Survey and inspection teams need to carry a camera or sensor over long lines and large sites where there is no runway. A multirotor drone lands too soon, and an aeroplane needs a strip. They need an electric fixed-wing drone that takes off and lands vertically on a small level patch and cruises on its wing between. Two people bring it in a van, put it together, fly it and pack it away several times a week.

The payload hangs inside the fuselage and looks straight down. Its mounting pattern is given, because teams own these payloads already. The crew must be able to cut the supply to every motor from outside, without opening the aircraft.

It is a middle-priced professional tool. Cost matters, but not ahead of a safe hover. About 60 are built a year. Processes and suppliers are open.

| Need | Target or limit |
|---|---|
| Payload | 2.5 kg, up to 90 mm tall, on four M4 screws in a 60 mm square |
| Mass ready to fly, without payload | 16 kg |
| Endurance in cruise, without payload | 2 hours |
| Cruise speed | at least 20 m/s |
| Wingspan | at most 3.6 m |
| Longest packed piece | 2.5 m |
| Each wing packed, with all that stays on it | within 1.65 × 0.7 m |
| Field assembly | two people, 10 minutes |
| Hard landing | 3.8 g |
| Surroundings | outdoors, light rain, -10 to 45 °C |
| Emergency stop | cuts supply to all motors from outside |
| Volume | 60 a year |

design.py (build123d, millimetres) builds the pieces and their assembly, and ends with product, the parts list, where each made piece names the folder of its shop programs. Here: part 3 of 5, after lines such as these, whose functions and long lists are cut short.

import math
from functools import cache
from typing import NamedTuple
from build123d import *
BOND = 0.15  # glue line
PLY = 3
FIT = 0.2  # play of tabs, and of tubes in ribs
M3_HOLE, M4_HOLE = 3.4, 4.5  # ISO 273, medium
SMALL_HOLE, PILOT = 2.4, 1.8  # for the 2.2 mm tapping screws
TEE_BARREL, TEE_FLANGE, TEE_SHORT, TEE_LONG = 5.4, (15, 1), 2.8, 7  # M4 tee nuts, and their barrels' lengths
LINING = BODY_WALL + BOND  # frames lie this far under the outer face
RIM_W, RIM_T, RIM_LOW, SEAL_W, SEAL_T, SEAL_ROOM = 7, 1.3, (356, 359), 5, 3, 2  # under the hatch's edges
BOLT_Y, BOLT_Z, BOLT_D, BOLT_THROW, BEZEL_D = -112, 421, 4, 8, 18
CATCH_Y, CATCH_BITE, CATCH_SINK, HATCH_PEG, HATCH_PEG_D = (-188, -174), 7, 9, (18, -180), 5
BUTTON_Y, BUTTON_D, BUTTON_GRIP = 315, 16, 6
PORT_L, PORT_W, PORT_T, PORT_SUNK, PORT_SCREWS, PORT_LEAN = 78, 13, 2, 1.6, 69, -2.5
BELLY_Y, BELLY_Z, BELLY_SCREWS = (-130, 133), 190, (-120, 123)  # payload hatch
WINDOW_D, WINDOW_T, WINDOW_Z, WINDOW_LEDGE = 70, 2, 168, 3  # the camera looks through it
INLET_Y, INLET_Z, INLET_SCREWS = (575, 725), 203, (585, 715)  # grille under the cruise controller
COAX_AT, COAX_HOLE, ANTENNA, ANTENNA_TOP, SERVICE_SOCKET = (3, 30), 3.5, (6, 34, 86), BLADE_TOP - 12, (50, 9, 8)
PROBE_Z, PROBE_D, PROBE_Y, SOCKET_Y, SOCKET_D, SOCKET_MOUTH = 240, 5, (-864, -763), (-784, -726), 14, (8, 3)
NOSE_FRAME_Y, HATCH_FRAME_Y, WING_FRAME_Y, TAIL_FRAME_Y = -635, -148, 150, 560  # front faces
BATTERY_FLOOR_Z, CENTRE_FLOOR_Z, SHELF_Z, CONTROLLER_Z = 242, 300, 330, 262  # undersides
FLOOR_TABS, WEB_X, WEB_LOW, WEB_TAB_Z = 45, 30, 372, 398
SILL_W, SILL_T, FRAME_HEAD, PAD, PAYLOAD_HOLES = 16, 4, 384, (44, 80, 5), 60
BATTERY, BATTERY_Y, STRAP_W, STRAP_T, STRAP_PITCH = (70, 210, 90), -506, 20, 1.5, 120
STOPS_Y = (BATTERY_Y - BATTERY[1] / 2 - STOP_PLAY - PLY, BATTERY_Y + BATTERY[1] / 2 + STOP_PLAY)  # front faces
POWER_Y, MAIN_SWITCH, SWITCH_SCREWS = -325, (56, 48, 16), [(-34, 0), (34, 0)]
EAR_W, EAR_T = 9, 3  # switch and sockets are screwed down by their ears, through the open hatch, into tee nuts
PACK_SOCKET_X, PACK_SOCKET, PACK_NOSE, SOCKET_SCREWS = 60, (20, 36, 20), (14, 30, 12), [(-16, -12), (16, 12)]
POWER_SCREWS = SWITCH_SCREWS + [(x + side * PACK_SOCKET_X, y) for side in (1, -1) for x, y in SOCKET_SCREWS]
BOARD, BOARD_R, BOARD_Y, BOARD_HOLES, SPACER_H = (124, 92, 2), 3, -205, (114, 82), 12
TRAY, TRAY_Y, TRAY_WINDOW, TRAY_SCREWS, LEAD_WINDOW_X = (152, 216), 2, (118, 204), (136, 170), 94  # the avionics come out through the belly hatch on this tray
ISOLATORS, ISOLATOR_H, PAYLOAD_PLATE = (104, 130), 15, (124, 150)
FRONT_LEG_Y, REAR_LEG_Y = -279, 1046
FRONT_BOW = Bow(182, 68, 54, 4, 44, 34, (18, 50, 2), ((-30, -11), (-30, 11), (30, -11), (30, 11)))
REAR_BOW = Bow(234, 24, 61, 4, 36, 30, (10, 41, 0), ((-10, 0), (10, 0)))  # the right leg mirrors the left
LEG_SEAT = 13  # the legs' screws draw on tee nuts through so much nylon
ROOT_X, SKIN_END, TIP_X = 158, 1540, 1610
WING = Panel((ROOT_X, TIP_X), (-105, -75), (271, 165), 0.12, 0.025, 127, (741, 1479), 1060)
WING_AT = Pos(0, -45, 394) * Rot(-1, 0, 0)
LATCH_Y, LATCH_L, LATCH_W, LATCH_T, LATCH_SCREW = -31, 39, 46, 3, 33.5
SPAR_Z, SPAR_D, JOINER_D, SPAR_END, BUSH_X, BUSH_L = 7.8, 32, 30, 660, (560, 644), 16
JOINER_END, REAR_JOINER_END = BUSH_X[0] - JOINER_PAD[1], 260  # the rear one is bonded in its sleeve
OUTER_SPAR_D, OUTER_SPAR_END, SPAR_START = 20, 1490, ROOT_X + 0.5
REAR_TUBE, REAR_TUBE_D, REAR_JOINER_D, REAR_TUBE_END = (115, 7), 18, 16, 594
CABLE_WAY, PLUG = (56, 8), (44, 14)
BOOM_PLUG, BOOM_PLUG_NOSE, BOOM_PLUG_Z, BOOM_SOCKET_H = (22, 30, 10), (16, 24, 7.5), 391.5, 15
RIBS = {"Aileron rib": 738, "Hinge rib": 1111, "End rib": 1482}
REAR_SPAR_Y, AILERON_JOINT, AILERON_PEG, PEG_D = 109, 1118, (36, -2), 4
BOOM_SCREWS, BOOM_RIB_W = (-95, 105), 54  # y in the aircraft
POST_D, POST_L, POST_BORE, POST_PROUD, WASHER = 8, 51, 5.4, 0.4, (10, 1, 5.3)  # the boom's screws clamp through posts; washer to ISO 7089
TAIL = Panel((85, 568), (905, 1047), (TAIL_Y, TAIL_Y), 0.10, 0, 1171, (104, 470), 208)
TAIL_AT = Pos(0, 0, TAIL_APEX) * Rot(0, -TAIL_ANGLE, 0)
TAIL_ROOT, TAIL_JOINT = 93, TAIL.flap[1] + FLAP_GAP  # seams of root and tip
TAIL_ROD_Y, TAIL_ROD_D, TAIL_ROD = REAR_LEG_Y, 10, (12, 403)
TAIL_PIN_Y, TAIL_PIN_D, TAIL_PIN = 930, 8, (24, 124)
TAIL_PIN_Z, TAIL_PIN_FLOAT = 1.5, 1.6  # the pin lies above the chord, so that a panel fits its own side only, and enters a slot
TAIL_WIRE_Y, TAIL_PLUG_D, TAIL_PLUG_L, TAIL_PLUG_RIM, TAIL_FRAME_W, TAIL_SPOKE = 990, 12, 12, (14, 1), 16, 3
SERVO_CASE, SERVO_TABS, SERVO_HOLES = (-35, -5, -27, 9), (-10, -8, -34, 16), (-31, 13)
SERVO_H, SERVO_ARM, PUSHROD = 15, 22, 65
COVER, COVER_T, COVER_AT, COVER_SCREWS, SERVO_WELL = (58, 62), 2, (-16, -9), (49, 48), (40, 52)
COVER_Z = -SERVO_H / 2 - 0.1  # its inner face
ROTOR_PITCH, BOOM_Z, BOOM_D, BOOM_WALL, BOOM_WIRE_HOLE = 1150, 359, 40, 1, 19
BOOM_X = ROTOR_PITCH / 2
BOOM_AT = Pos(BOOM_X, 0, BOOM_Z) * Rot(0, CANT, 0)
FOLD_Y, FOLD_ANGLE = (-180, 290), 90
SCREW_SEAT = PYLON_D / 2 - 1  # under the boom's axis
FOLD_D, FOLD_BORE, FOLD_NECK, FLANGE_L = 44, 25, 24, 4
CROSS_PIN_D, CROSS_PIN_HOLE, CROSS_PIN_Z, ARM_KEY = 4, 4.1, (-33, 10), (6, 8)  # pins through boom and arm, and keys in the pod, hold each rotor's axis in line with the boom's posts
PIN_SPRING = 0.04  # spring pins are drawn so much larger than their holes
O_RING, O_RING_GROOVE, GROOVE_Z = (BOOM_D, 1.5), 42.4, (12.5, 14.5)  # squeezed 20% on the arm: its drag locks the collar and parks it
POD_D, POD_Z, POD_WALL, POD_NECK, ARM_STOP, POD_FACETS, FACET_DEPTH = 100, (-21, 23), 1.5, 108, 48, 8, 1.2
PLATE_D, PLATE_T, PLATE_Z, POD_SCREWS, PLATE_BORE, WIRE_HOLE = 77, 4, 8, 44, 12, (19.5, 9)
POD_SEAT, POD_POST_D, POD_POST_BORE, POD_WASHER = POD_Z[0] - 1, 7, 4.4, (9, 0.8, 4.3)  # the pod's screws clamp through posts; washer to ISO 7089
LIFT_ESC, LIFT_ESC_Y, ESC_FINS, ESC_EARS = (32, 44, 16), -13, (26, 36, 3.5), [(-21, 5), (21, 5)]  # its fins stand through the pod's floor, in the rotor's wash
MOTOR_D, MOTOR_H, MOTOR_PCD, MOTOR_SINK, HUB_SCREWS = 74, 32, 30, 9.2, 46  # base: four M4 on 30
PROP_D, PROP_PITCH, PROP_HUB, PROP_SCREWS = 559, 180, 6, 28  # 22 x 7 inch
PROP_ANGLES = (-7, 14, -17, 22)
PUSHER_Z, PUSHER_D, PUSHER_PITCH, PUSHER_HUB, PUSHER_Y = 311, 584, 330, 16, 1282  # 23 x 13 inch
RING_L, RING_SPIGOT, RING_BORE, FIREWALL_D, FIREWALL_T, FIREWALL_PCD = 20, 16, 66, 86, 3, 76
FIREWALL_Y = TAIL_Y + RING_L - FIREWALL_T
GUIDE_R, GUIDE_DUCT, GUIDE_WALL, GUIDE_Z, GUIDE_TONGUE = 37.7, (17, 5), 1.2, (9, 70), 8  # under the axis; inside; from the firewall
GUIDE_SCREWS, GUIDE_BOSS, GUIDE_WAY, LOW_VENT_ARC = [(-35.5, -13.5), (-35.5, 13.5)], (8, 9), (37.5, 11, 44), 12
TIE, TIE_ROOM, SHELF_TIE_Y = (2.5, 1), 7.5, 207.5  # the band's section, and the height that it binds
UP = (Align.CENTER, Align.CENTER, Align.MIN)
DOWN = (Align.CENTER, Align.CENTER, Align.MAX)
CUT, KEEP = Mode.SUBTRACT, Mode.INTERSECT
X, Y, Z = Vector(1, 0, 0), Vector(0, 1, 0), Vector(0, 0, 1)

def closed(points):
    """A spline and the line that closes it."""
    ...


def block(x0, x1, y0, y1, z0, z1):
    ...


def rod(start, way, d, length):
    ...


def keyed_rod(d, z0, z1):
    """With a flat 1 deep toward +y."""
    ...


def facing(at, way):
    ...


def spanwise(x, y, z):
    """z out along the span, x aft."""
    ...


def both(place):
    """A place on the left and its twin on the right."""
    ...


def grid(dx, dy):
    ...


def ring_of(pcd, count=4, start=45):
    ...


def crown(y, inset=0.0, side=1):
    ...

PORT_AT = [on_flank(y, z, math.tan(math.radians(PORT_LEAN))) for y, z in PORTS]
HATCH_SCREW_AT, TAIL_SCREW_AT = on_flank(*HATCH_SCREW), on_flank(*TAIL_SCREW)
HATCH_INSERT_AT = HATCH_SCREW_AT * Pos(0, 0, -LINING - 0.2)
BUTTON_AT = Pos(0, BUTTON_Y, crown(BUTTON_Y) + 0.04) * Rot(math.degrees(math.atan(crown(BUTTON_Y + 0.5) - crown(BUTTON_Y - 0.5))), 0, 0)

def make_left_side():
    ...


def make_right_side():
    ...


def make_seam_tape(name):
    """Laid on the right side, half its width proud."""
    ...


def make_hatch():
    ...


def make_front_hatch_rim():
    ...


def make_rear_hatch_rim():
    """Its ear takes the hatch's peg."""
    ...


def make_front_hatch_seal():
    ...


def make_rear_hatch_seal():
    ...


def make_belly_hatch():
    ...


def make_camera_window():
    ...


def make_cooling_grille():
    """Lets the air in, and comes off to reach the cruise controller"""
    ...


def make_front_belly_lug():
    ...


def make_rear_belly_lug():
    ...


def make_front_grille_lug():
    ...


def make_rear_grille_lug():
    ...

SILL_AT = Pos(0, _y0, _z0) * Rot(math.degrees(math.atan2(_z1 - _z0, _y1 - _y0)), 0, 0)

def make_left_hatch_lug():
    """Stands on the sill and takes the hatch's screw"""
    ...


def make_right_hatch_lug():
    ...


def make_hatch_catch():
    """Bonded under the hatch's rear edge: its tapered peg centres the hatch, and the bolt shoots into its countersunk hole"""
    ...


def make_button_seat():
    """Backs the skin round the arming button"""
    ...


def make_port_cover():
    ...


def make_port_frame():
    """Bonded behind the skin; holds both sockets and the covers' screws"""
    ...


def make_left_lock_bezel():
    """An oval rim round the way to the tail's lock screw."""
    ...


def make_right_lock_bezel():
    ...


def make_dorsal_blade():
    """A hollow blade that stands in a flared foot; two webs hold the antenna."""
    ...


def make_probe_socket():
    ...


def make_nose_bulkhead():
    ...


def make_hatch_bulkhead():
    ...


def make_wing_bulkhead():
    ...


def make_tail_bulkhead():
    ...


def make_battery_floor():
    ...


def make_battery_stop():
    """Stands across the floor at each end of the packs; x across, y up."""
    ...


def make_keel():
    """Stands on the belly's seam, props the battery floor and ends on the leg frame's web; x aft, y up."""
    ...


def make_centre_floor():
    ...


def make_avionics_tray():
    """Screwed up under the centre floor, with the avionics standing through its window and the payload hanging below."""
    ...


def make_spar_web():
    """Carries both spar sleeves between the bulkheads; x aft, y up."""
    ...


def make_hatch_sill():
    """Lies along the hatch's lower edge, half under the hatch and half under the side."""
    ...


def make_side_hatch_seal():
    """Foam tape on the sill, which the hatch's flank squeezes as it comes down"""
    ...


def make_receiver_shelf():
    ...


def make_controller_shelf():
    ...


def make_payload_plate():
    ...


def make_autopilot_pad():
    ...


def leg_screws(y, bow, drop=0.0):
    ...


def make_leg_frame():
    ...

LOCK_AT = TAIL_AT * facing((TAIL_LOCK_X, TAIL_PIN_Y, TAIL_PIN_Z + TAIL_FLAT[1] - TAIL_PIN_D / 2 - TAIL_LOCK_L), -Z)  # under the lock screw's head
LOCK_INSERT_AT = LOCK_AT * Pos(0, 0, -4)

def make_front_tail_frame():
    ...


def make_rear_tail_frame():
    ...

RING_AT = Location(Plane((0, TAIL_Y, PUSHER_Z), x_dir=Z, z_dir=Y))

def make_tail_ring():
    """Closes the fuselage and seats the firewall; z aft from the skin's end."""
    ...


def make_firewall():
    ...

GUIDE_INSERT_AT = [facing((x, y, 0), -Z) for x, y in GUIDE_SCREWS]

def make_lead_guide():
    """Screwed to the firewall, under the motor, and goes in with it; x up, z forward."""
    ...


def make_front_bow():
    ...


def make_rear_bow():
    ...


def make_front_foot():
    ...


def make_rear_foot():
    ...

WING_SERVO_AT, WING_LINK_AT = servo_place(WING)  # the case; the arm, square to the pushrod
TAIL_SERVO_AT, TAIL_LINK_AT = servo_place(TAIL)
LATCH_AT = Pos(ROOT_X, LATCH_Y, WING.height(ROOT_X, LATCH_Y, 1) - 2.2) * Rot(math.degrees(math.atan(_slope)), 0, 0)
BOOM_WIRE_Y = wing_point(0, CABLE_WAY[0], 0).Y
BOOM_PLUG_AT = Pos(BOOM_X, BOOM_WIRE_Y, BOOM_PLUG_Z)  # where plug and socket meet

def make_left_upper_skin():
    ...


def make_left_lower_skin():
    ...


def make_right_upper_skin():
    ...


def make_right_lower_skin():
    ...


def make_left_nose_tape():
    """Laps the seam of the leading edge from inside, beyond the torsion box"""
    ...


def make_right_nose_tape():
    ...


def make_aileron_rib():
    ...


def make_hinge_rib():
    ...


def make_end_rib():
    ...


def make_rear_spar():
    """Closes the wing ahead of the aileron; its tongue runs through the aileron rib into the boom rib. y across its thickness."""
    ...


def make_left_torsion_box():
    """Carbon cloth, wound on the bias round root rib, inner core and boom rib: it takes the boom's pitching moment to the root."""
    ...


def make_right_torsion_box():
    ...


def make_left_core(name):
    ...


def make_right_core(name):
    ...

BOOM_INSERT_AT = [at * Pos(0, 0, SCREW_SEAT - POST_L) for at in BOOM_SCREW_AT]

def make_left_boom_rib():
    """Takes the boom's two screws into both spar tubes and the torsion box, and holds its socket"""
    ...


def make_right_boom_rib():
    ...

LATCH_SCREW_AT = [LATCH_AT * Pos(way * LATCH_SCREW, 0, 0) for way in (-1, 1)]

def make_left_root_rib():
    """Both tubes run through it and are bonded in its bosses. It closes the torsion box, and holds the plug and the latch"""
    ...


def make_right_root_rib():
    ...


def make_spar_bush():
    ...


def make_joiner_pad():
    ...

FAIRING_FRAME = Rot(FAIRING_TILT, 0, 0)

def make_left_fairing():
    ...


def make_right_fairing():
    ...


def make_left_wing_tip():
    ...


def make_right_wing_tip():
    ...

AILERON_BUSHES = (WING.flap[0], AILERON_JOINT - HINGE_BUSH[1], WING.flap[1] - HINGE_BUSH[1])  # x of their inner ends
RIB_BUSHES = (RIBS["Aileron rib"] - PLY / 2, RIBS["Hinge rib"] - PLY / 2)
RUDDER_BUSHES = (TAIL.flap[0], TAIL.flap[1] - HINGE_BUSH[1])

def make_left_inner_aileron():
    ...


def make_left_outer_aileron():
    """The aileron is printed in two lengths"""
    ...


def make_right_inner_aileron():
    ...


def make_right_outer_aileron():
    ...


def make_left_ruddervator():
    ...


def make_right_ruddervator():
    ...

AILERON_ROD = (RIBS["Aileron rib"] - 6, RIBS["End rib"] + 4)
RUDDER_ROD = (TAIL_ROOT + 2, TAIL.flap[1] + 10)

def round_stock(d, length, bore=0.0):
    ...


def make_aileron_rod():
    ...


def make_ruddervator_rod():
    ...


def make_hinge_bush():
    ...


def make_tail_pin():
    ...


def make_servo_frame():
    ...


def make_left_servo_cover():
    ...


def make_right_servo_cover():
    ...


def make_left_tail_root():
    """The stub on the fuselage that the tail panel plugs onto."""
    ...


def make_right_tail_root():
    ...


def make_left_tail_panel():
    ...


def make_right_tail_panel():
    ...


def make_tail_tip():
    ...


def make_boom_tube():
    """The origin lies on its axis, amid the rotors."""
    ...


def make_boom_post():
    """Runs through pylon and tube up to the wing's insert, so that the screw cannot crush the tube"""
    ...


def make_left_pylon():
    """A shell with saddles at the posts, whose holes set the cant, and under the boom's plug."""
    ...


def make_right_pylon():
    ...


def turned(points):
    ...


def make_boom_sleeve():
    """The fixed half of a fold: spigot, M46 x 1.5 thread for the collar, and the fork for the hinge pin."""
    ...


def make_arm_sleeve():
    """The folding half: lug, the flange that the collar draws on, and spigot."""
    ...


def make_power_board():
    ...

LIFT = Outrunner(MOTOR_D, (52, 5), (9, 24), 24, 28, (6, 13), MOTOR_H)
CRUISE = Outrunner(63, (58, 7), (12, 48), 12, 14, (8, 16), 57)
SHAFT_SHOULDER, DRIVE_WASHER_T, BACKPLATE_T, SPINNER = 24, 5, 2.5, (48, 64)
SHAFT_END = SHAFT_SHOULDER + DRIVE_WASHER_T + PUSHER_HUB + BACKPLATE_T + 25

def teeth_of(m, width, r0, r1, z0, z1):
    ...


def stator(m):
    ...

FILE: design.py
def windings(m):
    z0, z1 = m.stack
    with BuildPart() as p:
        add([*teeth_of(m, 0.92, 0.61, 0.96, z0 - 2.5, z1 + 3), rod((0, 0, z0 - 2.5), Z, 1.36 * m.gap, 2)])
        add([*teeth_of(m, 0.45, 0.55, 0.985, z0, z1), rod((0, 0, 0), Z, 1.21 * m.gap, m.top)], mode=CUT)
    return p.part


def bell(m, shaft_from, shaft_to):
    r, (z0, z1) = m.d / 2, m.stack
    with BuildPart() as p:
        with BuildSketch(Plane.XY.offset(z0 - 3)):
            Circle(r)
            Circle(r - 3, mode=CUT)
        extrude(amount=z1 - z0 + 3)
        with Locations((0, 0, z0)):
            with PolarLocations(r - 4, m.poles):
                Box(2.6, 4.6 * m.gap / m.poles, z1 - z0 - 0.5, align=UP)
        with BuildSketch(Plane.XZ):
            Polygon((r - 3, z1 - 0.3), (r - 0.3, z1 - 0.3), (r - 3, z1 + 5.5), (16, m.top - 0.5), (16, z1 + 3.6), (r - 5, z1 + 3.6), align=None)
        arm = extrude(amount=2.2, both=True, mode=Mode.PRIVATE)
        add([Rot(0, 0, 30 + 60 * k) * arm for k in range(6)])
        add([rod((0, 0, z1 + 3.5), Z, 38, m.top - z1 - 3.5), rod((0, 0, z1 + 2.05), Z, m.bearing[0] + 2, 2),
             rod((0, 0, shaft_from), Z, m.bearing[0] - 0.04, shaft_to - shaft_from), rod((0, 0, 0.9), Z, m.bearing[0] + 2, 1.05)])
    return p.part


def make_lift_stator():
    """Its leads leave straight down, through a notch in the base."""
    with BuildPart() as p:
        add(stator(LIFT))
        add(block(-6, 6, WIRE_HOLE[0] - 6, MOTOR_D, 0, LIFT.base[1]), mode=CUT)
    return p.part


def make_lift_windings():
    return windings(LIFT)


def make_lift_bell():
    with BuildPart() as p:
        add([bell(LIFT, 0.3, MOTOR_H + PROP_HUB + 1.5), *[rod((0, way * HUB_SCREWS / 2, MOTOR_H - 0.5), -Z, 7, 3) for way in (-1, 1)]])
        with GridLocations(PROP_SCREWS, 0, 2, 1):
            Cylinder(2, 2 * MOTOR_H + 2, mode=CUT)
    return p.part


def make_hub_screw():
    with BuildPart() as p:
        add(turned([(0, 0), (5.5, 0), (5.5, 2.4), (4.5, 3), (0, 3)]))
        with BuildSketch(Plane.XY.offset(3)):
            RegularPolygon(1.25, 6, major_radius=False)
        extrude(amount=-1.5, mode=CUT)
    return p.part


def make_lift_bearing():
    return round_stock(LIFT.bearing[1], 5, LIFT.bearing[0])


def make_cruise_stator():
    return stator(CRUISE)


def make_cruise_windings():
    return windings(CRUISE)

def make_cruise_bell():
    with BuildPart() as p:
        add(bell(CRUISE, 0, CRUISE.top))
        add([rod((0, 0, 1), -Z, 12, SHAFT_SHOULDER + 1), rod((0, 0, 0), -Z, 8, SHAFT_END)])
    return p.part


def make_cruise_bearing():
    return round_stock(CRUISE.bearing[1], 5, CRUISE.bearing[0])


def propeller(d, pitch, hub, chords, hand, screws=0.0):
    """Two blades along x that push toward +z; hand 1 turns anticlockwise about z."""
    hub_d, hub_h, bore = hub
    wires = []
    for share, chord, steepest in chords:
        r = share * d / 2
        angle = min(math.atan(pitch / (2 * math.pi * r)), math.radians(steepest))
        foil = WING._replace(thick=0.05 + 0.1 * (1 - share) ** 6, camber=0.03)
        lead = min(0.3 * chord + 4, chord / 2)
        flat = [foil.point(k / 8, (-lead, chord - lead), 0.3 * (k / 8) ** 2) for k in range(-8, 9)]
        rise = hub_h / 2 - min(lead * math.sin(angle) - hub_h / 2 + 1, 3) * (lead * math.sin(angle) > hub_h / 2)
        wires.append(closed([(r, -hand * (y * math.cos(angle) + z * math.sin(angle)), rise + z * math.cos(angle) - y * math.sin(angle)) for y, z in flat]))
    blade = Solid.make_loft(wires)
    with BuildPart() as p:
        Cylinder(hub_d / 2, hub_h, align=UP)
        add([blade, Rot(0, 0, 180) * blade])
        Cylinder(bore / 2, 3 * hub_h, mode=CUT)
        if screws:
            with GridLocations(screws, 0, 2, 1):
                Cylinder(2.1, 3 * hub_h, mode=CUT)
    return p.part


LIFT_CHORDS = [(0.045, 22, 0), (0.09, 23, 1), (0.15, 31, 11), (0.22, 48, 19), (0.31, 57, 20), (0.45, 53, 20), (0.62, 43, 20), (0.8, 31, 20), (0.94, 21, 20), (1, 13, 20)]
PUSHER_CHORDS = [(0.035, 17, 28), (0.1, 21, 32), (0.2, 31, 34), (0.35, 43, 34), (0.52, 47, 34), (0.7, 41, 34), (0.86, 31, 34), (0.96, 21, 34), (1, 11, 34)]


def make_anticlockwise_propeller():
    return propeller(PROP_D, PROP_PITCH, (38, PROP_HUB, 6), LIFT_CHORDS, 1, PROP_SCREWS)


def make_clockwise_propeller():
    return propeller(PROP_D, PROP_PITCH, (38, PROP_HUB, 6), LIFT_CHORDS, -1, PROP_SCREWS)


def make_pusher_propeller():
    return propeller(PUSHER_D, PUSHER_PITCH, (34, PUSHER_HUB, 8.05), PUSHER_CHORDS, -1)


def make_propeller_clamp():
    with BuildPart() as p:
        with BuildSketch():
            SlotCenterToCenter(PROP_SCREWS, 11)
            Circle(8)
            Circle(3.1, mode=CUT)
            with GridLocations(PROP_SCREWS, 0, 2, 1):
                Circle(M4_HOLE / 2, mode=CUT)
        extrude(amount=2)
    return p.part


def make_drive_washer():
    return round_stock(30, DRIVE_WASHER_T, 8.05)


def make_spinner_plate():
    return round_stock(SPINNER[0], BACKPLATE_T, 8.05)


def make_spinner():
    r, length = SPINNER[0] / 2, SPINNER[1]
    with BuildPart() as p:
        with BuildSketch(Plane.XZ):
            with BuildLine():
                Spline((r, 0), (0.8 * r, 0.58 * length), (0, length), tangents=((0, 1), (-1, 0)), tangent_scalars=(1, 0.6))
                Polyline((0, length), (0, 28), (4, 28), (4, 14), (8, 14), (8, 34), (r - 6.5, 34), (r - 1.5, 0), (r, 0))
            make_face()
        revolve(axis=Axis.Z)
    return p.part


def case(size, radius=2.0, plugs=0):
    """A boxed unit standing on z = 0, with its sockets in the -y end."""
    with BuildPart() as p:
        Box(*size, align=UP)
        fillet(p.edges().filter_by(Axis.Z), radius)
        if plugs:
            with Locations((0, -size[1] / 2, size[2] / 2)):
                with GridLocations((size[0] - 6) / plugs, 0, plugs, 1):
                    Box((size[0] - 6) / plugs - 2, 6, 4, mode=CUT)
    return p.part


CRUISE_ESC, AUTOPILOT, REGULATOR, RADIO = (48, 88, 24), (45, 85, 17), (28, 44, 12), (66, 50, 16)
RECEIVER, GNSS, AIRSPEED, RELEASE = (22, 36, 10), (44, 44, 13), (20, 24, 10), (36, 24, 12)
TAPPED_DEPTH = 6


def tapped_from_below(unit, points):
    with BuildPart() as p:
        add(unit)
        with Locations(*points):
            Cylinder(1.5, TAPPED_DEPTH, align=UP, mode=CUT)
    return p.part


def with_ears(unit, points):
    with BuildPart() as p:
        add(unit)
        for x, y in points:
            with BuildSketch(Pos(x, y)):
                SlotCenterPoint((-x / 2, 0), (0, 0), EAR_W)
                Circle(M4_HOLE / 2, mode=CUT)
            extrude(amount=EAR_T)
    return p.part


def make_lift_controller():
    with BuildPart() as p:
        add(case(LIFT_ESC, 3))
        with BuildSketch():
            with Locations((0, ESC_EARS[0][1])):
                SlotCenterToCenter(2 * ESC_EARS[1][0], 8)
        extrude(amount=TAPPED_DEPTH)
        with GridLocations((ESC_FINS[0] - 1.5) / 6, 0, 7, 1):
            Box(1.5, *ESC_FINS[1:], align=DOWN)
    return tapped_from_below(p.part, ESC_EARS)


def make_cruise_controller():
    with BuildPart() as p:
        add(case(CRUISE_ESC))
        with Locations((0, 0, CRUISE_ESC[2])):
            with GridLocations(5, 0, 8, 1):
                Box(3, CRUISE_ESC[1], 12, mode=CUT)
    return p.part


def make_autopilot():
    return case(AUTOPILOT, 5, 3)


def make_regulator():
    return case(REGULATOR, plugs=2)


def make_data_radio():
    return case(RADIO, 3, 3)


def make_control_receiver():
    return case(RECEIVER, plugs=1)


def make_radio_release():
    """Its contact lies in the arming button's line to the main switch."""
    return case(RELEASE)


def make_satellite_receiver():
    return case(GNSS, 15)


def make_airspeed_sensor():
    return case(AIRSPEED, plugs=2)


def make_main_switch():
    return with_ears(case(MAIN_SWITCH, 4), SWITCH_SCREWS)


def make_pack_socket():
    with BuildPart() as p:
        add(with_ears(case(PACK_SOCKET, 4), SOCKET_SCREWS))
        with Locations((0, 0, PACK_SOCKET[2])):
            Box(PACK_NOSE[0] + 0.1, PACK_NOSE[1] + 0.1, PACK_NOSE[2] + 0.5, align=DOWN, mode=CUT)
    return p.part


def make_pack_plug():
    with BuildPart() as p:
        add(case(PACK_SOCKET, 4))
        Box(*PACK_NOSE, align=DOWN)
        chamfer(p.faces().sort_by(Axis.Z)[0].edges(), 1)
    return p.part


def make_buzzer():
    return round_stock(22, 8)


def make_battery():
    with BuildPart() as p:
        Box(*BATTERY, align=UP)
        fillet(p.edges().filter_by(Axis.Y), 4)
    return p.part


def make_battery_strap():
    with BuildPart() as p:
        with BuildSketch(Plane.XZ):
            with Locations((0, (BATTERY[2] - PLY) / 2)):
                RectangleRounded(2 * BATTERY[0] + 2 * STRAP_T, BATTERY[2] + PLY + 2 * STRAP_T, 2)
                Rectangle(2 * BATTERY[0], BATTERY[2] + PLY, mode=CUT)
        extrude(amount=STRAP_W / 2, both=True)
    return p.part


def make_cable_tie():
    """Round the leads and the bar that they lie on; the leads run along z."""
    (width, t), inside = TIE, (TIE_ROOM, GUIDE_DUCT[0])
    with BuildPart() as p:
        with BuildSketch():
            RectangleRounded(*[size + 2 * t for size in inside], t)
            Rectangle(*inside, mode=CUT)
        extrude(amount=width / 2, both=True)
    return p.part


def make_antenna():
    return case(ANTENNA, 1)


def make_service_socket():
    with BuildPart() as p:
        Box(*SERVICE_SOCKET, align=DOWN)
        with GridLocations(24, 0, 2, 1):
            Box(20, 5.5, 6, align=DOWN, mode=CUT)
    return p.part


def make_pitot_tube():
    length = PROBE_Y[1] - PROBE_Y[0]
    return turned([(1.4, 0), (PROBE_D, 0), (PROBE_D, length - 32), (4, length - 31), (4, length - 2), (2.4, length), (1.4, length)])


def make_arming_button():
    return turned([(0, -24), (BUTTON_D, -24), (BUTTON_D, 0), (BUTTON_D + 3, 0), (BUTTON_D + 2, 1.4), (12, 1.4), (12, 0.6), (11, 0.6), (11, 1.8), (0, 2.2)])


BOLT_STEM = 3


def make_hatch_latch():
    """About the bezel's axis at the bolt's height."""
    front, top = HATCH_FRAME_Y + PLY - BOLT_Y, crown(BOLT_Y) + 0.8 - BOLT_Z
    with BuildPart() as p:
        add([block(-8, 8, front, 18, -6, 6), rod((0, 0, 0), Z, BEZEL_D, top)])
        add(rod((0, 16, 0), -Y, BOLT_D + 0.1, 60), mode=CUT)
        with BuildSketch():
            SlotCenterToCenter(BOLT_THROW, BOLT_STEM + 0.06, rotation=90)
        extrude(amount=20, mode=CUT)
    return p.part


def make_hatch_bolt():
    top = crown(BOLT_Y) + 1 - BOLT_Z
    with BuildPart() as p:
        add(rod((0, 8, 0), -Y, BOLT_D, BOLT_Y + 8 - CATCH_Y[1] + CATCH_BITE))
        chamfer(p.edges().filter_by(GeomType.CIRCLE).sort_by(Axis.Y)[0], 1)
        add([rod((0, -BOLT_THROW / 2, 0), Z, BOLT_STEM, top), rod((0, -BOLT_THROW / 2, top), Z, 7, 3.5)])
    return p.part


def make_wing_latch_base():
    with BuildPart() as p:
        add(block(0.4, LATCH_L, -LATCH_W / 2, LATCH_W / 2, 0, LATCH_T))
        add(block(0, 28, -14.2, 14.2, 1.5, 4), mode=CUT)
        with Locations((LATCH_SCREW, 0, LATCH_T)):
            CounterSinkHole(M3_HOLE / 2, 3.4, counter_sink_angle=90)
    return p.part


def make_wing_latch_lever():
    with BuildPart() as p:
        add(block(-28, 28, -14, 14, 1.5, 3.8))
        with Locations((12, 0, 3.8)):
            with GridLocations(4, 0, 6, 1):
                Box(1.5, 22, 1, mode=CUT)
    return p.part


def make_wing_socket():
    with BuildPart() as p:
        Box(*PLUG, 15, align=DOWN)
        Box(PLUG[0] - 7.6, PLUG[1] - 4.6, 7.5, align=DOWN, mode=CUT)
    return p.part


def make_wing_plug():
    with BuildPart() as p:
        Box(*PLUG, 14, align=UP)
        Box(PLUG[0] - 8, PLUG[1] - 5, 7.5, align=DOWN)
    return p.part


def make_boom_socket():
    with BuildPart() as p:
        add(case((*BOOM_PLUG[:2], BOOM_SOCKET_H)))
        Box(BOOM_PLUG_NOSE[0] + 0.6, BOOM_PLUG_NOSE[1] + 0.6, BOOM_PLUG_NOSE[2], align=UP, mode=CUT)
    return p.part


def make_boom_plug():
    with BuildPart() as p:
        add(Pos(0, 0, -BOOM_PLUG[2]) * case(BOOM_PLUG))
        Box(*BOOM_PLUG_NOSE, align=UP)
        chamfer(p.faces().sort_by(Axis.Z)[-1].edges(), 1.5)
    return p.part


def make_tail_socket():
    with BuildPart() as p:
        add([keyed_rod(TAIL_PLUG_D - 2 * BOND, -TAIL_PLUG_L, 0), rod((0, 0, 0), -Z, *TAIL_PLUG_RIM)])
        add([keyed_rod(8.2, -7, 0), turned([(0, 0), (9.4, 0), (5, -2.2), (0, -2.2)])], mode=CUT)
    return p.part


def make_tail_plug():
    with BuildPart() as p:
        add([keyed_rod(TAIL_PLUG_D - 2 * BOND, 0, TAIL_PLUG_L), rod((0, 0, 0), Z, *TAIL_PLUG_RIM), keyed_rod(7.6, -6.5, 0)])
    return p.part


def make_servo():
    with BuildPart() as p:
        add([block(*SERVO_CASE, -SERVO_H / 2, SERVO_H / 2), block(*SERVO_TABS, -SERVO_H / 2 + 1, SERVO_H / 2 - 1)])
        add([rod((SERVO_CASE[1], 0, 0), -X, 6.06, 8), *[rod((0, y, 0), -X, SMALL_HOLE, 12) for y in SERVO_HOLES]], mode=CUT)
    return p.part


def make_servo_arm():
    with BuildPart() as p:
        with BuildSketch(Plane.YZ):
            Circle(4.5)
            with Locations((0, -SERVO_ARM / 2)):
                SlotCenterToCenter(SERVO_ARM, 6, rotation=90)
            with Locations((0, -SERVO_ARM)):
                Circle(1.1, mode=CUT)
        extrude(amount=1.5, both=True)
        add(rod((0, 0, 0), -X, 6, 7.9 - SERVO_CASE[1]))
    return p.part


ROD_OFFSET = 3.75


def make_pushrod():
    with BuildPart() as p:
        add([rod((0, 0, 0), Y, 2.5, PUSHROD), *[rod((-1.5, y, 0), X, 6.5, 3) for y in (0, PUSHROD)]])
        add([rod((-2, y, 0), X, 3.56, 4) for y in (0, PUSHROD)], mode=CUT)
    return p.part


def make_link_stud():
    return turned([(0, -4.5), (2, -4.5), (2, 1.5), (5, 1.5), (5, 2.2), (3.5, 2.2), (3.5, 5.3), (5, 5.3), (4.4, 6.2), (0, 6.2)])


def make_plate_grommet():
    d = WIRE_HOLE[1]
    return turned([(d - 2, -1), (d + 1.6, -1), (d + 1.6, 0), (d, 0), (d, PLATE_T), (d + 1.6, PLATE_T), (d + 1.6, PLATE_T + 1), (d - 2, PLATE_T + 1)])


def make_boom_grommet():
    d, r = BOOM_WIRE_HOLE, BOOM_D / 2
    return turned([(d - 2, r - 4.5), (d, r - 4.5), (d, r), (d + 4, r), (d + 4, r + 1.5), (d - 2, r + 1.5)])


def make_isolator():
    return turned([(0, 5.6), (3, 5.6), (3, 0), (15, 0), (15, 2), (12, ISOLATOR_H / 2), (15, ISOLATOR_H - 2), (15, ISOLATOR_H), (3, ISOLATOR_H), (3, ISOLATOR_H - 5.6), (0, ISOLATOR_H - 5.6)])


# Stock carbon tubes: outside diameter, length, bore
ARM_L = [BOOM_X - abs(y) - FLANGE_L - ARM_STOP for y in FOLD_Y]
TUBES = {"Main sleeve": (SPAR_D, 2 * ROOT_X - 1, JOINER_D), "Rear sleeve": (REAR_TUBE_D, 2 * ROOT_X - 1, REAR_JOINER_D),
         "Main joiner": (JOINER_D - 0.1, 2 * JOINER_END, 27), "Rear joiner": (REAR_JOINER_D - 0.1, 2 * REAR_JOINER_END, 14),
         "Main spar": (SPAR_D, SPAR_END - SPAR_START, JOINER_D), "Outer spar": (OUTER_SPAR_D, OUTER_SPAR_END - BUSH_X[0], 18),
         "Rear tube": (REAR_TUBE_D, REAR_TUBE_END - SPAR_START, REAR_JOINER_D), "Tail rod": (TAIL_ROD_D, TAIL_ROD[1] - TAIL_ROD[0], 8),
         "Front arm": (BOOM_D, ARM_L[0], BOOM_D - 2 * BOOM_WALL), "Rear arm": (BOOM_D, ARM_L[1], BOOM_D - 2 * BOOM_WALL)}


def make_carbon_tube(name):
    d, length, bore = TUBES[name]
    with BuildPart() as p:
        add(round_stock(d, length, bore))
        if "joiner" in name:  # ground to a sliding fit, with a lead-in
            chamfer(p.edges().filter_by(GeomType.CIRCLE).group_by(SortBy.RADIUS)[-1], round((d - bore) / 3.5, 1))
        if "arm" in name:  # the cross pin's hole, and square to it the notches for the pod's keys
            add(rod((0, -d, CROSS_PIN_Z[1] - FLANGE_L), Y, CROSS_PIN_HOLE, 2 * d), mode=CUT)
            with Locations((0, 0, length)):
                Box(2 * d, ARM_KEY[0] + 0.1, ARM_KEY[1] + 0.5, align=DOWN, mode=CUT)
    return p.part


# ================================================================ standard parts
def make_screw(size):
    """From its catalogue name; the origin lies under the head, or on a countersunk head's top."""
    kind, (d, length) = size.split()[0], map(float, size.split()[1].lstrip("M").split("x"))
    head = {"ISO4762": [(1.5 * d + 1, 0), (1.5 * d + 1, 0.9 * d), (1.3 * d + 1, d), (0, d)], "ISO10642": [(2.24 * d, 0), (0, 0)],
            "ISO7380": [(1.9 * d, 0), (1.9 * d, 0.1 * d), (1.5 * d, 0.36 * d), (0.8 * d, 0.55 * d), (0, 0.55 * d)],
            "TAPPING": [(1.9 * d, 0), (1.9 * d, 0.45 * d), (1.3 * d, 0.83 * d), (0, 0.83 * d)]}[kind]
    with BuildPart() as p:
        add(turned([(0, -length), (0.76 * d, -length), (d, 0.12 * d - length), (d, -0.62 * d * (kind == "ISO10642")), *head]))
        with BuildSketch(Plane.XY.offset(head[-1][1])):
            RegularPolygon(0.33 * d, 6, major_radius=False)
        extrude(amount=-0.4 * d, mode=CUT)
    return p.part


def hexagon(flats, height, bore):
    with BuildPart() as p:
        with BuildSketch():
            RegularPolygon(flats / 2, 6, major_radius=False)
            Circle(bore / 2, mode=CUT)
        extrude(amount=height)
    return p.part


def make_link_nut():
    return hexagon(4, 1.6, 2)


def make_propeller_nut():
    with BuildPart() as p:
        add([hexagon(13, 6.8, 8), round_stock(12.2, 9.2, 8)])
    return p.part


def make_button_nut():
    return hexagon(19, 3, BUTTON_D)


def make_boom_washer():
    return round_stock(*WASHER)


def make_pod_washer():
    return round_stock(*POD_WASHER)


def make_tee_nut(barrel):
    """The origin lies under its flange."""
    d, t = TEE_FLANGE
    return turned([(4, -barrel), (TEE_BARREL, -barrel), (TEE_BARREL, 0), (d, 0), (d, t), (4, t)])


def make_o_ring():
    with BuildPart() as p:
        Torus(sum(O_RING) / 2, O_RING[1] / 2)
    return p.part


def make_board_spacer():
    return hexagon(5.5, SPACER_H, 3)


def make_insert(d, length):
    return turned([(d, 0), (d + 1, 0), (d + 1, -length), (d, -length)])


def make_spring_pin(d, length):
    """Coiled, to ISO 8750, about its middle."""
    r = length / 2
    return turned([(0.7 * d, -r), (0.8 * d, -r), (d + PIN_SPRING, 0.8 - r), (d + PIN_SPRING, r - 0.8), (0.8 * d, r), (0.7 * d, r)])


# ================================================================ where things stand
def twins(place, turn=(0, 180, 0)):
    """Left and right places of a piece whose mirror image is itself turned over."""
    left, right = both(place)
    return [left, right * Rot(*turn)]


def upright(y):
    return Location(Plane.XZ.offset(-y - PLY))


WINGS, TAILS, BOOMS = both(WING_AT), both(TAIL_AT), both(BOOM_AT)
CORNERS = [(0, 0), (1, 0), (0, 1), (1, 1)]  # left or right, front or rear
FOLDS = [BOOMS[side] * Location(Plane((0, FOLD_Y[rear], 0), x_dir=X * (-1) ** side, z_dir=Y * (2 * rear - 1))) for side, rear in CORNERS]
COLLARS = [at * Rot(0, 0, 180 * (side != rear)) for at, (side, rear) in zip(FOLDS, CORNERS)]  # y up
PODS = [BOOMS[side] * Pos(0, (2 * rear - 1) * ROTOR_PITCH / 2, 0) * Rot(0, 0, 180 * rear) for side, rear in CORNERS]
BOOM_SEATS = [at * facing((0, y, -SCREW_SEAT), -Z) for y in BOOM_SCREWS for at in BOOMS]
MOTORS = [at * Pos(0, 0, PLATE_Z + PLATE_T) for at in PODS]
ROTORS = [at * Rot(0, 0, angle - 180 * rear) for at, angle, (_, rear) in zip(MOTORS, PROP_ANGLES, CORNERS)]
CRUISE_AT = Location(Plane((0, FIREWALL_Y, PUSHER_Z), x_dir=Z, z_dir=-Y))
FIREWALL_AT = CRUISE_AT * Rot(180, 0, 0)
SURFACES = [(WING_AT, WING, WING_SERVO_AT, WING_LINK_AT), (TAIL_AT, TAIL, TAIL_SERVO_AT, TAIL_LINK_AT)]
SERVOS = [at for frame, _, servo, _ in SURFACES for at in both(frame * servo)]  # left and right wing, left and right tail
LINKS = [at for frame, _, _, link in SURFACES for at in both(frame * link)]
HINGES = [at for frame, panel, _, _ in SURFACES for at in both(frame * panel.axis)]
STUDS = [at for frame, _, _, link in SURFACES for pair in zip(*[both(frame * link * spanwise(0, y, -SERVO_ARM)) for y in (0, PUSHROD)]) for at in pair]
BOARD_AT = Pos(0, BOARD_Y, BATTERY_FLOOR_Z + PLY + SPACER_H)
DECK_Z, TRAY_AT = CENTRE_FLOOR_Z, Pos(0, TRAY_Y, CENTRE_FLOOR_Z - PLY)
PAYLOAD_AT = TRAY_AT * Pos(0, 0, -ISOLATOR_H - PLY)
AUTOPILOT_AT, RADIO_AT, RECEIVER_AT = Pos(0, -4, DECK_Z + PAD[2]), Pos(-13, 76, DECK_Z), Pos(36, 82, DECK_Z)
BUZZER_AT = facing((0, TAIL_FRAME_Y + 23, CONTROLLER_Z), -Z)
REGULATORS = [Pos(x, -74, DECK_Z) for x in (-30, 0, 30)] + [Pos(-42, -14, DECK_Z)]
SHELVES = [Pos(0, NOSE_FRAME_Y, SHELF_Z) * Rot(0, 0, 180), Pos(0, WING_FRAME_Y + PLY, CENTRE_FLOOR_Z)]
AIRSPEED_AT = Pos(0, NOSE_FRAME_Y - 30, SHELF_Z - AIRSPEED[2])
CRUISE_ESC_AT = Pos(0, sum(INLET_Y) / 2, CONTROLLER_Z) * Rot(0, 180, 0)  # fins down, over the grille
TIES = [CRUISE_AT * Pos(GUIDE_DUCT[1] / 2 + PLY - GUIDE_R - TIE_ROOM / 2, 0, GUIDE_Z[1] + GUIDE_TONGUE / 2),
        Location(Plane((0, TAIL_FRAME_Y + PLY + SHELF_TIE_Y, CONTROLLER_Z + TIE_ROOM / 2), x_dir=Z, z_dir=Y))]
SWITCH_AT = Pos(0, POWER_Y, BATTERY_FLOOR_Z + PLY)
RELEASE_AT = SWITCH_AT * Pos(6, 48, 0)  # between the main switch and the board
PACK_SOCKETS = [SWITCH_AT * Pos(side * PACK_SOCKET_X, 0, 0) for side in (1, -1)]
PACK_PLUGS = [at * Pos(0, 0, PACK_SOCKET[2]) for at in PACK_SOCKETS]
LIFT_ESCS = [at * Pos(0, LIFT_ESC_Y, POD_Z[0] + POD_WALL) for at in PODS]
ANTENNA_AT = Pos(0, COAX_AT[1] + 4, ANTENNA_TOP - ANTENNA[2])
PROBE_AT = facing((0, PROBE_Y[1], PROBE_Z), -Y)
LEGS = [(FRONT_LEG_Y, FRONT_BOW), (REAR_LEG_Y, REAR_BOW)]
TOES = [both(Pos(0, y, 0) * Location(bow.toe)) for y, bow in LEGS]


if __name__ == "__main__":
    m3, m4, small = make_screw("ISO7380 M3x8"), make_screw("ISO7380 M4x8"), make_screw("TAPPING 2.2x6.5")
    insert3, tee_nut = make_insert(3, 4), make_tee_nut(TEE_SHORT)

    def copies(piece, places):
        return [at * piece for at in places]

    def in_wings(piece, *places):
        return copies(piece, [at for place in places for at in both(WING_AT * place)])

    def on_each(frames, places):
        return [frame * at for frame in frames for at in places]

    def spots(points, z=0.0, way=Z):
        return [facing((x, y, z), way) for x, y in points]

    def on_servos(*places):
        return [both(frame * servo * at)[side] for frame, _, servo, _ in SURFACES for side in (0, 1) for at in places]

    assembly = Compound(children=[
        Pos() * make_left_side(),  # Left fuselage side-1
        Pos() * make_right_side(),  # Right fuselage side-1
        Pos() * make_seam_tape("Nose crown tape"),  # Nose crown tape-1
        Pos() * make_seam_tape("Wing crown tape"),  # Wing crown tape-1
        Pos() * make_seam_tape("Front spine tape"),  # Front spine tape-1
        Pos() * make_seam_tape("Rear spine tape"),  # Rear spine tape-1
        Pos() * make_seam_tape("Tail crown tape"),  # Tail crown tape-1
        Pos() * make_seam_tape("Stub crown tape"),  # Stub crown tape-1
        Pos() * make_seam_tape("Cone crown tape"),  # Cone crown tape-1
        Pos() * make_seam_tape("Nose belly tape"),  # Nose belly tape-1
        Pos() * make_seam_tape("Bay belly tape"),  # Bay belly tape-1
        Pos() * make_seam_tape("Rear belly tape"),  # Rear belly tape-1
        Pos() * make_seam_tape("Tail belly tape"),  # Tail belly tape-1
        Pos() * make_seam_tape("Cone belly tape"),  # Cone belly tape-1
        Pos() * make_hatch(),  # Hatch-1
        Pos() * make_hatch_catch(),  # Hatch catch-1
        Pos() * make_left_hatch_lug(),  # Left hatch lug-1
        Pos() * make_right_hatch_lug(),  # Right hatch lug-1
        *copies(insert3, both(HATCH_INSERT_AT)),  # Hatch insert
        *copies(m3, both(HATCH_SCREW_AT * Pos(0, 0, 0.03))),  # Hatch screw, nylon patch
        Pos() * make_front_hatch_rim(),  # Front hatch rim-1
        Pos() * make_rear_hatch_rim(),  # Rear hatch rim-1
        Pos() * make_front_hatch_seal(),  # Front hatch seal-1
        Pos() * make_rear_hatch_seal(),  # Rear hatch seal-1
        Pos(0, BOLT_Y, BOLT_Z) * make_hatch_latch(),  # Hatch latch-1
        Pos(0, BOLT_Y, BOLT_Z) * make_hatch_bolt(),  # Hatch bolt-1
        *copies(make_hatch_sill(), twins(SILL_AT)),  # Hatch sill
        *copies(make_side_hatch_seal(), twins(SILL_AT * Pos(0, 0, (SILL_T + SEAL_T) / 2))),  # Side hatch seal
        Pos() * make_belly_hatch(),  # Belly hatch-1
        Pos(0, TRAY_Y, WINDOW_Z) * make_camera_window(),  # Camera window-1
        Pos() * make_front_belly_lug(),  # Front belly lug-1
        Pos() * make_rear_belly_lug(),  # Rear belly lug-1
        Pos() * make_cooling_grille(),  # Cooling grille-1
        Pos() * make_front_grille_lug(),  # Front grille lug-1
        Pos() * make_rear_grille_lug(),  # Rear grille lug-1
        *copies(insert3, [facing((0, y, crown(y, LINING, -1) + 0.5), -Z) for y in BELLY_SCREWS + INLET_SCREWS]),  # Belly insert
        *copies(m3, [facing((0, y, min(crown(y + dy, 0, -1) for dy in (-2.5, 2.5)) - 0.01), -Z) for y in BELLY_SCREWS + INLET_SCREWS]),  # Belly screw, nylon patch
        *copies(make_port_cover(), on_each(PORT_AT, [Pos(0, 0, -PORT_SUNK)])),  # Port cover
        Pos() * make_port_frame(),  # Port frame-1
        *copies(make_service_socket(), on_each(PORT_AT, [Pos(0, 0, -PORT_SUNK - 0.3)])),  # Service socket
        *copies(small, on_each(PORT_AT, [Pos(way * PORT_SCREWS / 2, 0, PORT_T - PORT_SUNK) for way in (-1, 1)])),  # Port screw
        Pos() * make_left_lock_bezel(),  # Left lock bezel-1
        Pos() * make_right_lock_bezel(),  # Right lock bezel-1
        Pos() * make_dorsal_blade(),  # Dorsal blade-1
        ANTENNA_AT * make_antenna(),  # Antenna-1
        Pos() * make_probe_socket(),  # Probe socket-1
        PROBE_AT * make_pitot_tube(),  # Pitot tube-1
        Pos() * make_button_seat(),  # Button seat-1
        BUTTON_AT * make_arming_button(),  # Arming button-1
        BUTTON_AT * Pos(0, 0, -BUTTON_GRIP - 3) * make_button_nut(),  # Button nut-1
        upright(NOSE_FRAME_Y) * make_nose_bulkhead(),  # Nose bulkhead-1
        upright(HATCH_FRAME_Y) * make_hatch_bulkhead(),  # Hatch bulkhead-1
        upright(WING_FRAME_Y) * make_wing_bulkhead(),  # Wing bulkhead-1
        upright(TAIL_FRAME_Y) * make_tail_bulkhead(),  # Tail bulkhead-1
        Pos(0, 0, BATTERY_FLOOR_Z) * make_battery_floor(),  # Battery floor-1
        *copies(make_battery_stop(), [Pos(0, 0, BATTERY_FLOOR_Z + PLY) * upright(y) for y in STOPS_Y]),  # Battery stop
        Location(Plane.YZ) * make_keel(),  # Keel-1
        Pos(0, 0, CENTRE_FLOOR_Z) * make_centre_floor(),  # Centre floor-1
        *copies(make_spar_web(), [Location(Plane.YZ.offset(x)) for x in (WEB_X, -WEB_X)]),  # Spar web
        *copies(make_receiver_shelf(), SHELVES),  # Receiver shelf
        Pos(0, TAIL_FRAME_Y + PLY, CONTROLLER_Z) * make_controller_shelf(),  # Controller shelf-1
        Pos() * make_leg_frame(),  # Leg frame-1
        Pos() * make_front_tail_frame(),  # Front tail frame-1
        Pos() * make_rear_tail_frame(),  # Rear tail frame-1
        *copies(small, both(TAIL_SCREW_AT * Pos(0, 0, 0.03))),  # Tail frame screw
        *copies(make_tee_nut(TEE_LONG), [facing((dx, y + dy, bow.top + LEG_SEAT), Z) for y, bow in LEGS for dx, dy in bow.screws]),  # Leg nut
        *copies(make_screw("ISO7380 M4x20"), [at for y, bow in LEGS for at in leg_screws(y, bow, bow.t)]),  # Leg screw, thread lock
        Pos(0, FRONT_LEG_Y, FRONT_BOW.top) * make_front_bow(),  # Front leg bow-1
        Pos(0, REAR_LEG_Y, REAR_BOW.top) * make_rear_bow(),  # Rear leg bow-1
        *copies(make_front_foot(), TOES[0]),  # Front foot
        *copies(make_rear_foot(), TOES[1]),  # Rear foot

        *copies(make_battery(), both(Pos(BATTERY[0] / 2, BATTERY_Y, BATTERY_FLOOR_Z + PLY))),  # Battery
        *copies(make_battery_strap(), [Pos(0, BATTERY_Y + way * STRAP_PITCH / 2, BATTERY_FLOOR_Z + PLY) for way in (-1, 1)]),  # Battery strap
        *copies(make_pack_socket(), PACK_SOCKETS),  # Pack socket
        *copies(make_pack_plug(), PACK_PLUGS),  # Pack plug
        SWITCH_AT * make_main_switch(),  # Main switch-1
        RELEASE_AT * make_radio_release(),  # Radio release-1
        *copies(tee_nut, on_each([SWITCH_AT], spots(POWER_SCREWS, -PLY, -Z))),  # Floor nut
        *copies(m4, on_each([SWITCH_AT], spots(POWER_SCREWS, EAR_T))),  # Floor screw, thread lock
        BOARD_AT * make_power_board(),  # Power board-1
        *copies(make_board_spacer(), on_each([BOARD_AT], spots(grid(*BOARD_HOLES), -SPACER_H))),  # Board spacer
        *copies(m3, on_each([BOARD_AT], spots(grid(*BOARD_HOLES), -SPACER_H - PLY, -Z) + spots(grid(*BOARD_HOLES), BOARD[2]))),  # Board screw, thread lock
        TRAY_AT * make_avionics_tray(),  # Avionics tray-1
        *copies(tee_nut, on_each([TRAY_AT], spots(grid(*TRAY_SCREWS), 2 * PLY))),  # Tray nut
        *copies(m4, on_each([TRAY_AT], spots(grid(*TRAY_SCREWS), 0, -Z))),  # Tray screw, thread lock
        AUTOPILOT_AT * Pos(0, 0, -PAD[2]) * make_autopilot_pad(),  # Autopilot pad-1
        AUTOPILOT_AT * make_autopilot(),  # Autopilot-1
        REGULATORS[0] * make_regulator(),  # Autopilot regulator-1
        REGULATORS[1] * make_regulator(),  # Servo regulator-1
        REGULATORS[2] * make_regulator(),  # Payload regulator-1
        REGULATORS[3] * make_regulator(),  # Backup regulator-1
        RADIO_AT * make_data_radio(),  # Data radio-1
        RECEIVER_AT * make_control_receiver(),  # Control receiver-1
        BUZZER_AT * make_buzzer(),  # Buzzer-1
        *copies(make_satellite_receiver(), on_each(SHELVES, [Pos(0, 30, PLY)])),  # Satellite receiver
        AIRSPEED_AT * make_airspeed_sensor(),  # Airspeed sensor-1
        CRUISE_ESC_AT * make_cruise_controller(),  # Cruise controller-1
        PAYLOAD_AT * make_payload_plate(),  # Payload plate-1
        *copies(tee_nut, on_each([PAYLOAD_AT], spots(grid(PAYLOAD_HOLES, PAYLOAD_HOLES), PLY))),  # Payload nut
        *copies(make_isolator(), on_each([PAYLOAD_AT], spots(grid(*ISOLATORS), PLY))),  # Isolator
        *copies(m3, on_each([TRAY_AT], spots(grid(*ISOLATORS), PLY)) + on_each([PAYLOAD_AT], spots(grid(*ISOLATORS), 0, -Z))),  # Isolator screw, thread lock

        RING_AT * make_tail_ring(),  # Tail ring-1
        *copies(insert3, on_each([FIREWALL_AT], spots(ring_of(FIREWALL_PCD)))),  # Firewall insert
        FIREWALL_AT * make_firewall(),  # Firewall-1
        *copies(m3, on_each([FIREWALL_AT], spots(ring_of(FIREWALL_PCD), FIREWALL_T))),  # Firewall screw, thread lock
        *copies(m4, on_each([FIREWALL_AT], spots(ring_of(MOTOR_PCD), FIREWALL_T))),  # Cruise motor screw, thread lock
        CRUISE_AT * make_lead_guide(),  # Lead guide-1
        *copies(insert3, on_each([CRUISE_AT], GUIDE_INSERT_AT)),  # Guide insert
        *copies(m3, on_each([FIREWALL_AT], spots(GUIDE_SCREWS, FIREWALL_T))),  # Guide screw, thread lock
        *copies(make_cable_tie(), TIES),  # Cable tie
        CRUISE_AT * make_cruise_stator(),  # Cruise motor stator-1
        CRUISE_AT * make_cruise_windings(),  # Cruise motor windings-1
        *copies(make_cruise_bearing(), [CRUISE_AT * Pos(0, 0, z) for z in CRUISE.seats]),  # Cruise motor bearing
        CRUISE_AT * make_cruise_bell(),  # Cruise motor rotor-1
        FIREWALL_AT * Pos(0, 0, SHAFT_SHOULDER) * make_drive_washer(),  # Drive washer-1
        CRUISE_AT * Pos(0, 0, FIREWALL_Y - PUSHER_Y - PUSHER_HUB) * make_pusher_propeller(),  # Pusher propeller-1
        facing((0, PUSHER_Y + PUSHER_HUB, PUSHER_Z), Y) * make_spinner_plate(),  # Spinner plate-1
        facing((0, PUSHER_Y + PUSHER_HUB + BACKPLATE_T, PUSHER_Z), Y) * make_propeller_nut(),  # Propeller nut-1
        facing((0, PUSHER_Y + PUSHER_HUB + BACKPLATE_T, PUSHER_Z), Y) * make_spinner(),  # Spinner-1

        WING_AT * spanwise(0.5 - ROOT_X, 0, SPAR_Z) * make_carbon_tube("Main sleeve"),  # Main sleeve-1
        WING_AT * spanwise(0.5 - ROOT_X, *REAR_TUBE) * make_carbon_tube("Rear sleeve"),  # Rear sleeve-1
        WING_AT * spanwise(-JOINER_END, 0, SPAR_Z) * make_carbon_tube("Main joiner"),  # Main joiner-1
        WING_AT * spanwise(-REAR_JOINER_END, *REAR_TUBE) * make_carbon_tube("Rear joiner"),  # Rear joiner-1
        WINGS[0] * FAIRING_FRAME.inverse() * make_left_fairing(),  # Left root fairing-1
        WINGS[1] * FAIRING_FRAME.inverse() * make_right_fairing(),  # Right root fairing-1
        *in_wings(make_wing_socket(), spanwise(ROOT_X - 0.2, *CABLE_WAY)),  # Wing socket
        *in_wings(make_wing_plug(), spanwise(ROOT_X + 0.1, *CABLE_WAY)),  # Wing plug
        WINGS[0] * make_left_upper_skin(),  # Left upper wing skin-1
        WINGS[0] * make_left_lower_skin(),  # Left lower wing skin-1
        WINGS[1] * make_right_upper_skin(),  # Right upper wing skin-1
        WINGS[1] * make_right_lower_skin(),  # Right lower wing skin-1
        WINGS[0] * make_left_nose_tape(),  # Left nose tape-1
        WINGS[1] * make_right_nose_tape(),  # Right nose tape-1
        WINGS[0] * make_left_torsion_box(),  # Left torsion box-1
        WINGS[1] * make_right_torsion_box(),  # Right torsion box-1
        WINGS[0] * make_left_core("inner"),  # Left inner core-1
        WINGS[1] * make_right_core("inner"),  # Right inner core-1
        WINGS[0] * make_left_core("middle"),  # Left middle core-1
        WINGS[1] * make_right_core("middle"),  # Right middle core-1
        WINGS[0] * make_left_core("aileron"),  # Left aileron core-1
        WINGS[1] * make_right_core("aileron"),  # Right aileron core-1
        WINGS[0] * make_left_core("outer"),  # Left outer core-1
        WINGS[1] * make_right_core("outer"),  # Right outer core-1
        *in_wings(make_carbon_tube("Main spar"), spanwise(SPAR_START, 0, SPAR_Z)),  # Main spar
        *in_wings(make_carbon_tube("Outer spar"), spanwise(BUSH_X[0], 0, SPAR_Z)),  # Outer spar
        *in_wings(make_carbon_tube("Rear tube"), spanwise(SPAR_START, *REAR_TUBE)),  # Rear tube
        *in_wings(make_spar_bush(), *[spanwise(x, 0, SPAR_Z) for x in BUSH_X]),  # Spar bush
        *in_wings(make_joiner_pad(), spanwise(JOINER_END, 0, SPAR_Z)),  # Joiner pad
        WINGS[0] * make_left_root_rib(),  # Left root rib-1
        WINGS[1] * make_right_root_rib(),  # Right root rib-1
        *in_wings(make_aileron_rib(), Pos(RIBS["Aileron rib"], 0, 0)),  # Aileron rib
        *in_wings(make_hinge_rib(), Pos(RIBS["Hinge rib"], 0, 0)),  # Hinge rib
        *in_wings(make_end_rib(), Pos(RIBS["End rib"], 0, 0)),  # End rib
        *copies(make_rear_spar(), twins(WING_AT * Pos(0, REAR_SPAR_Y + PLY / 2, 0), (0, 0, 180))),  # Rear spar
        WINGS[0] * make_left_boom_rib(),  # Left boom rib-1
        WINGS[1] * make_right_boom_rib(),  # Right boom rib-1
        *in_wings(make_insert(5, 10), *BOOM_INSERT_AT),  # Boom insert
        *copies(make_boom_socket(), both(BOOM_PLUG_AT * Pos(0, 0, FIT))),  # Boom socket
        *in_wings(insert3, *LATCH_SCREW_AT),  # Latch insert
        *in_wings(make_screw("ISO10642 M3x8"), *[at * Pos(0, 0, LATCH_T - 0.04) for at in LATCH_SCREW_AT]),  # Latch screw, thread lock
        *copies(make_wing_latch_base(), on_each(both(WING_AT * LATCH_AT), [Pos(), Rot(0, 0, 180)])),  # Wing latch base
        *copies(make_wing_latch_lever(), twins(WING_AT * LATCH_AT, (0, 0, 180))),  # Wing latch lever
        WINGS[0] * make_left_wing_tip(),  # Left wing tip-1
        WINGS[1] * make_right_wing_tip(),  # Right wing tip-1
        HINGES[0] * make_left_inner_aileron(),  # Left inner aileron-1
        HINGES[0] * make_left_outer_aileron(),  # Left outer aileron-1
        HINGES[1] * make_right_inner_aileron(),  # Right inner aileron-1
        HINGES[1] * make_right_outer_aileron(),  # Right outer aileron-1
        *in_wings(make_aileron_rod(), WING.axis * spanwise(AILERON_ROD[0] - WING.link, 0, 0)),  # Aileron hinge rod
        *in_wings(make_hinge_bush(), *[WING.axis * spanwise(x - WING.link, 0, 0) for x in AILERON_BUSHES]),  # Aileron bush
        *in_wings(make_hinge_bush(), *[WING.axis * spanwise(x - WING.link, 0, 0) for x in RIB_BUSHES]),  # Rib bush
        *in_wings(make_servo_frame(), WING_SERVO_AT * Pos(*COVER_AT)),  # Servo frame

        TAILS[0] * make_left_tail_root(),  # Left tail root-1
        TAILS[1] * make_right_tail_root(),  # Right tail root-1
        TAILS[0] * make_left_tail_panel(),  # Left tail panel-1
        TAILS[1] * make_right_tail_panel(),  # Right tail panel-1
        *copies(make_tail_tip(), twins(TAIL_AT)),  # Tail tip
        HINGES[2] * make_left_ruddervator(),  # Left ruddervator-1
        HINGES[3] * make_right_ruddervator(),  # Right ruddervator-1
        *copies(make_ruddervator_rod(), both(TAIL_AT * spanwise(RUDDER_ROD[0], TAIL.hinge, 0))),  # Ruddervator hinge rod
        *copies(make_hinge_bush(), [at for x in RUDDER_BUSHES for at in both(TAIL_AT * spanwise(x, TAIL.hinge, 0))]),  # Ruddervator bush
        *copies(make_carbon_tube("Tail rod"), both(TAIL_AT * spanwise(TAIL_ROD[0], TAIL_ROD_Y, 0))),  # Tail rod
        *copies(make_tail_pin(), both(TAIL_AT * spanwise(TAIL_PIN[0], TAIL_PIN_Y, TAIL_PIN_Z))),  # Tail pin
        *copies(make_insert(4, 8), both(LOCK_INSERT_AT)),  # Tail lock insert
        *copies(make_screw("ISO4762 M4x16"), both(LOCK_AT)),  # Tail lock screw, thread lock
        *copies(make_tail_socket(), both(TAIL_AT * spanwise(TAIL_ROOT - FIT, TAIL_WIRE_Y, 0))),  # Tail socket
        *copies(make_tail_plug(), both(TAIL_AT * spanwise(TAIL_ROOT, TAIL_WIRE_Y, 0))),  # Tail plug

        *copies(make_left_servo_cover(), SERVOS[::2]),  # Left servo cover
        *copies(make_right_servo_cover(), SERVOS[1::2]),  # Right servo cover
        *copies(make_servo(), [at * Rot(0, 180 * (k % 2), 0) for k, at in enumerate(SERVOS)]),  # Servo
        *copies(make_servo_arm(), [at * Rot(0, 0, 180 * (k % 2)) for k, at in enumerate(LINKS)]),  # Servo arm
        *copies(small, on_servos(*[spanwise(SERVO_TABS[1], y, 0) for y in SERVO_HOLES])),  # Servo screw
        *copies(small, on_servos(*on_each([Pos(*COVER_AT)], spots(grid(*COVER_SCREWS), COVER_Z - COVER_T, -Z)))),  # Cover screw
        *copies(make_pushrod(), [at * Pos(ROD_OFFSET * (-1) ** k, 0, -SERVO_ARM) for k, at in enumerate(LINKS)]),  # Pushrod
        *copies(make_link_stud(), STUDS),  # Link stud
        *copies(make_link_nut(), on_each(STUDS, [Pos(0, 0, -3.1)])),  # Link nut, thread lock

        Pos(BOOM_X, 0, BOOM_Z) * make_left_pylon(),  # Left pylon-1
        Pos(-BOOM_X, 0, BOOM_Z) * make_right_pylon(),  # Right pylon-1
        *copies(make_boom_tube(), BOOMS),  # Boom tube
        *copies(make_boom_post(), on_each(BOOM_SEATS, [Pos(0, 0, -POST_L)])),  # Boom post
        *copies(make_boom_washer(), BOOM_SEATS),  # Boom washer
        *copies(make_screw("ISO4762 M5x60"), on_each(BOOM_SEATS, [Pos(0, 0, WASHER[1])])),  # Boom screw, thread lock
        *copies(make_boom_grommet(), on_each(BOOMS, [Pos(0, BOOM_WIRE_Y, 0)])),  # Boom grommet
        *copies(make_boom_plug(), both(BOOM_PLUG_AT)),  # Boom plug
        *copies(make_boom_sleeve(), FOLDS),  # Boom sleeve
        *copies(make_arm_sleeve(), FOLDS),  # Arm sleeve
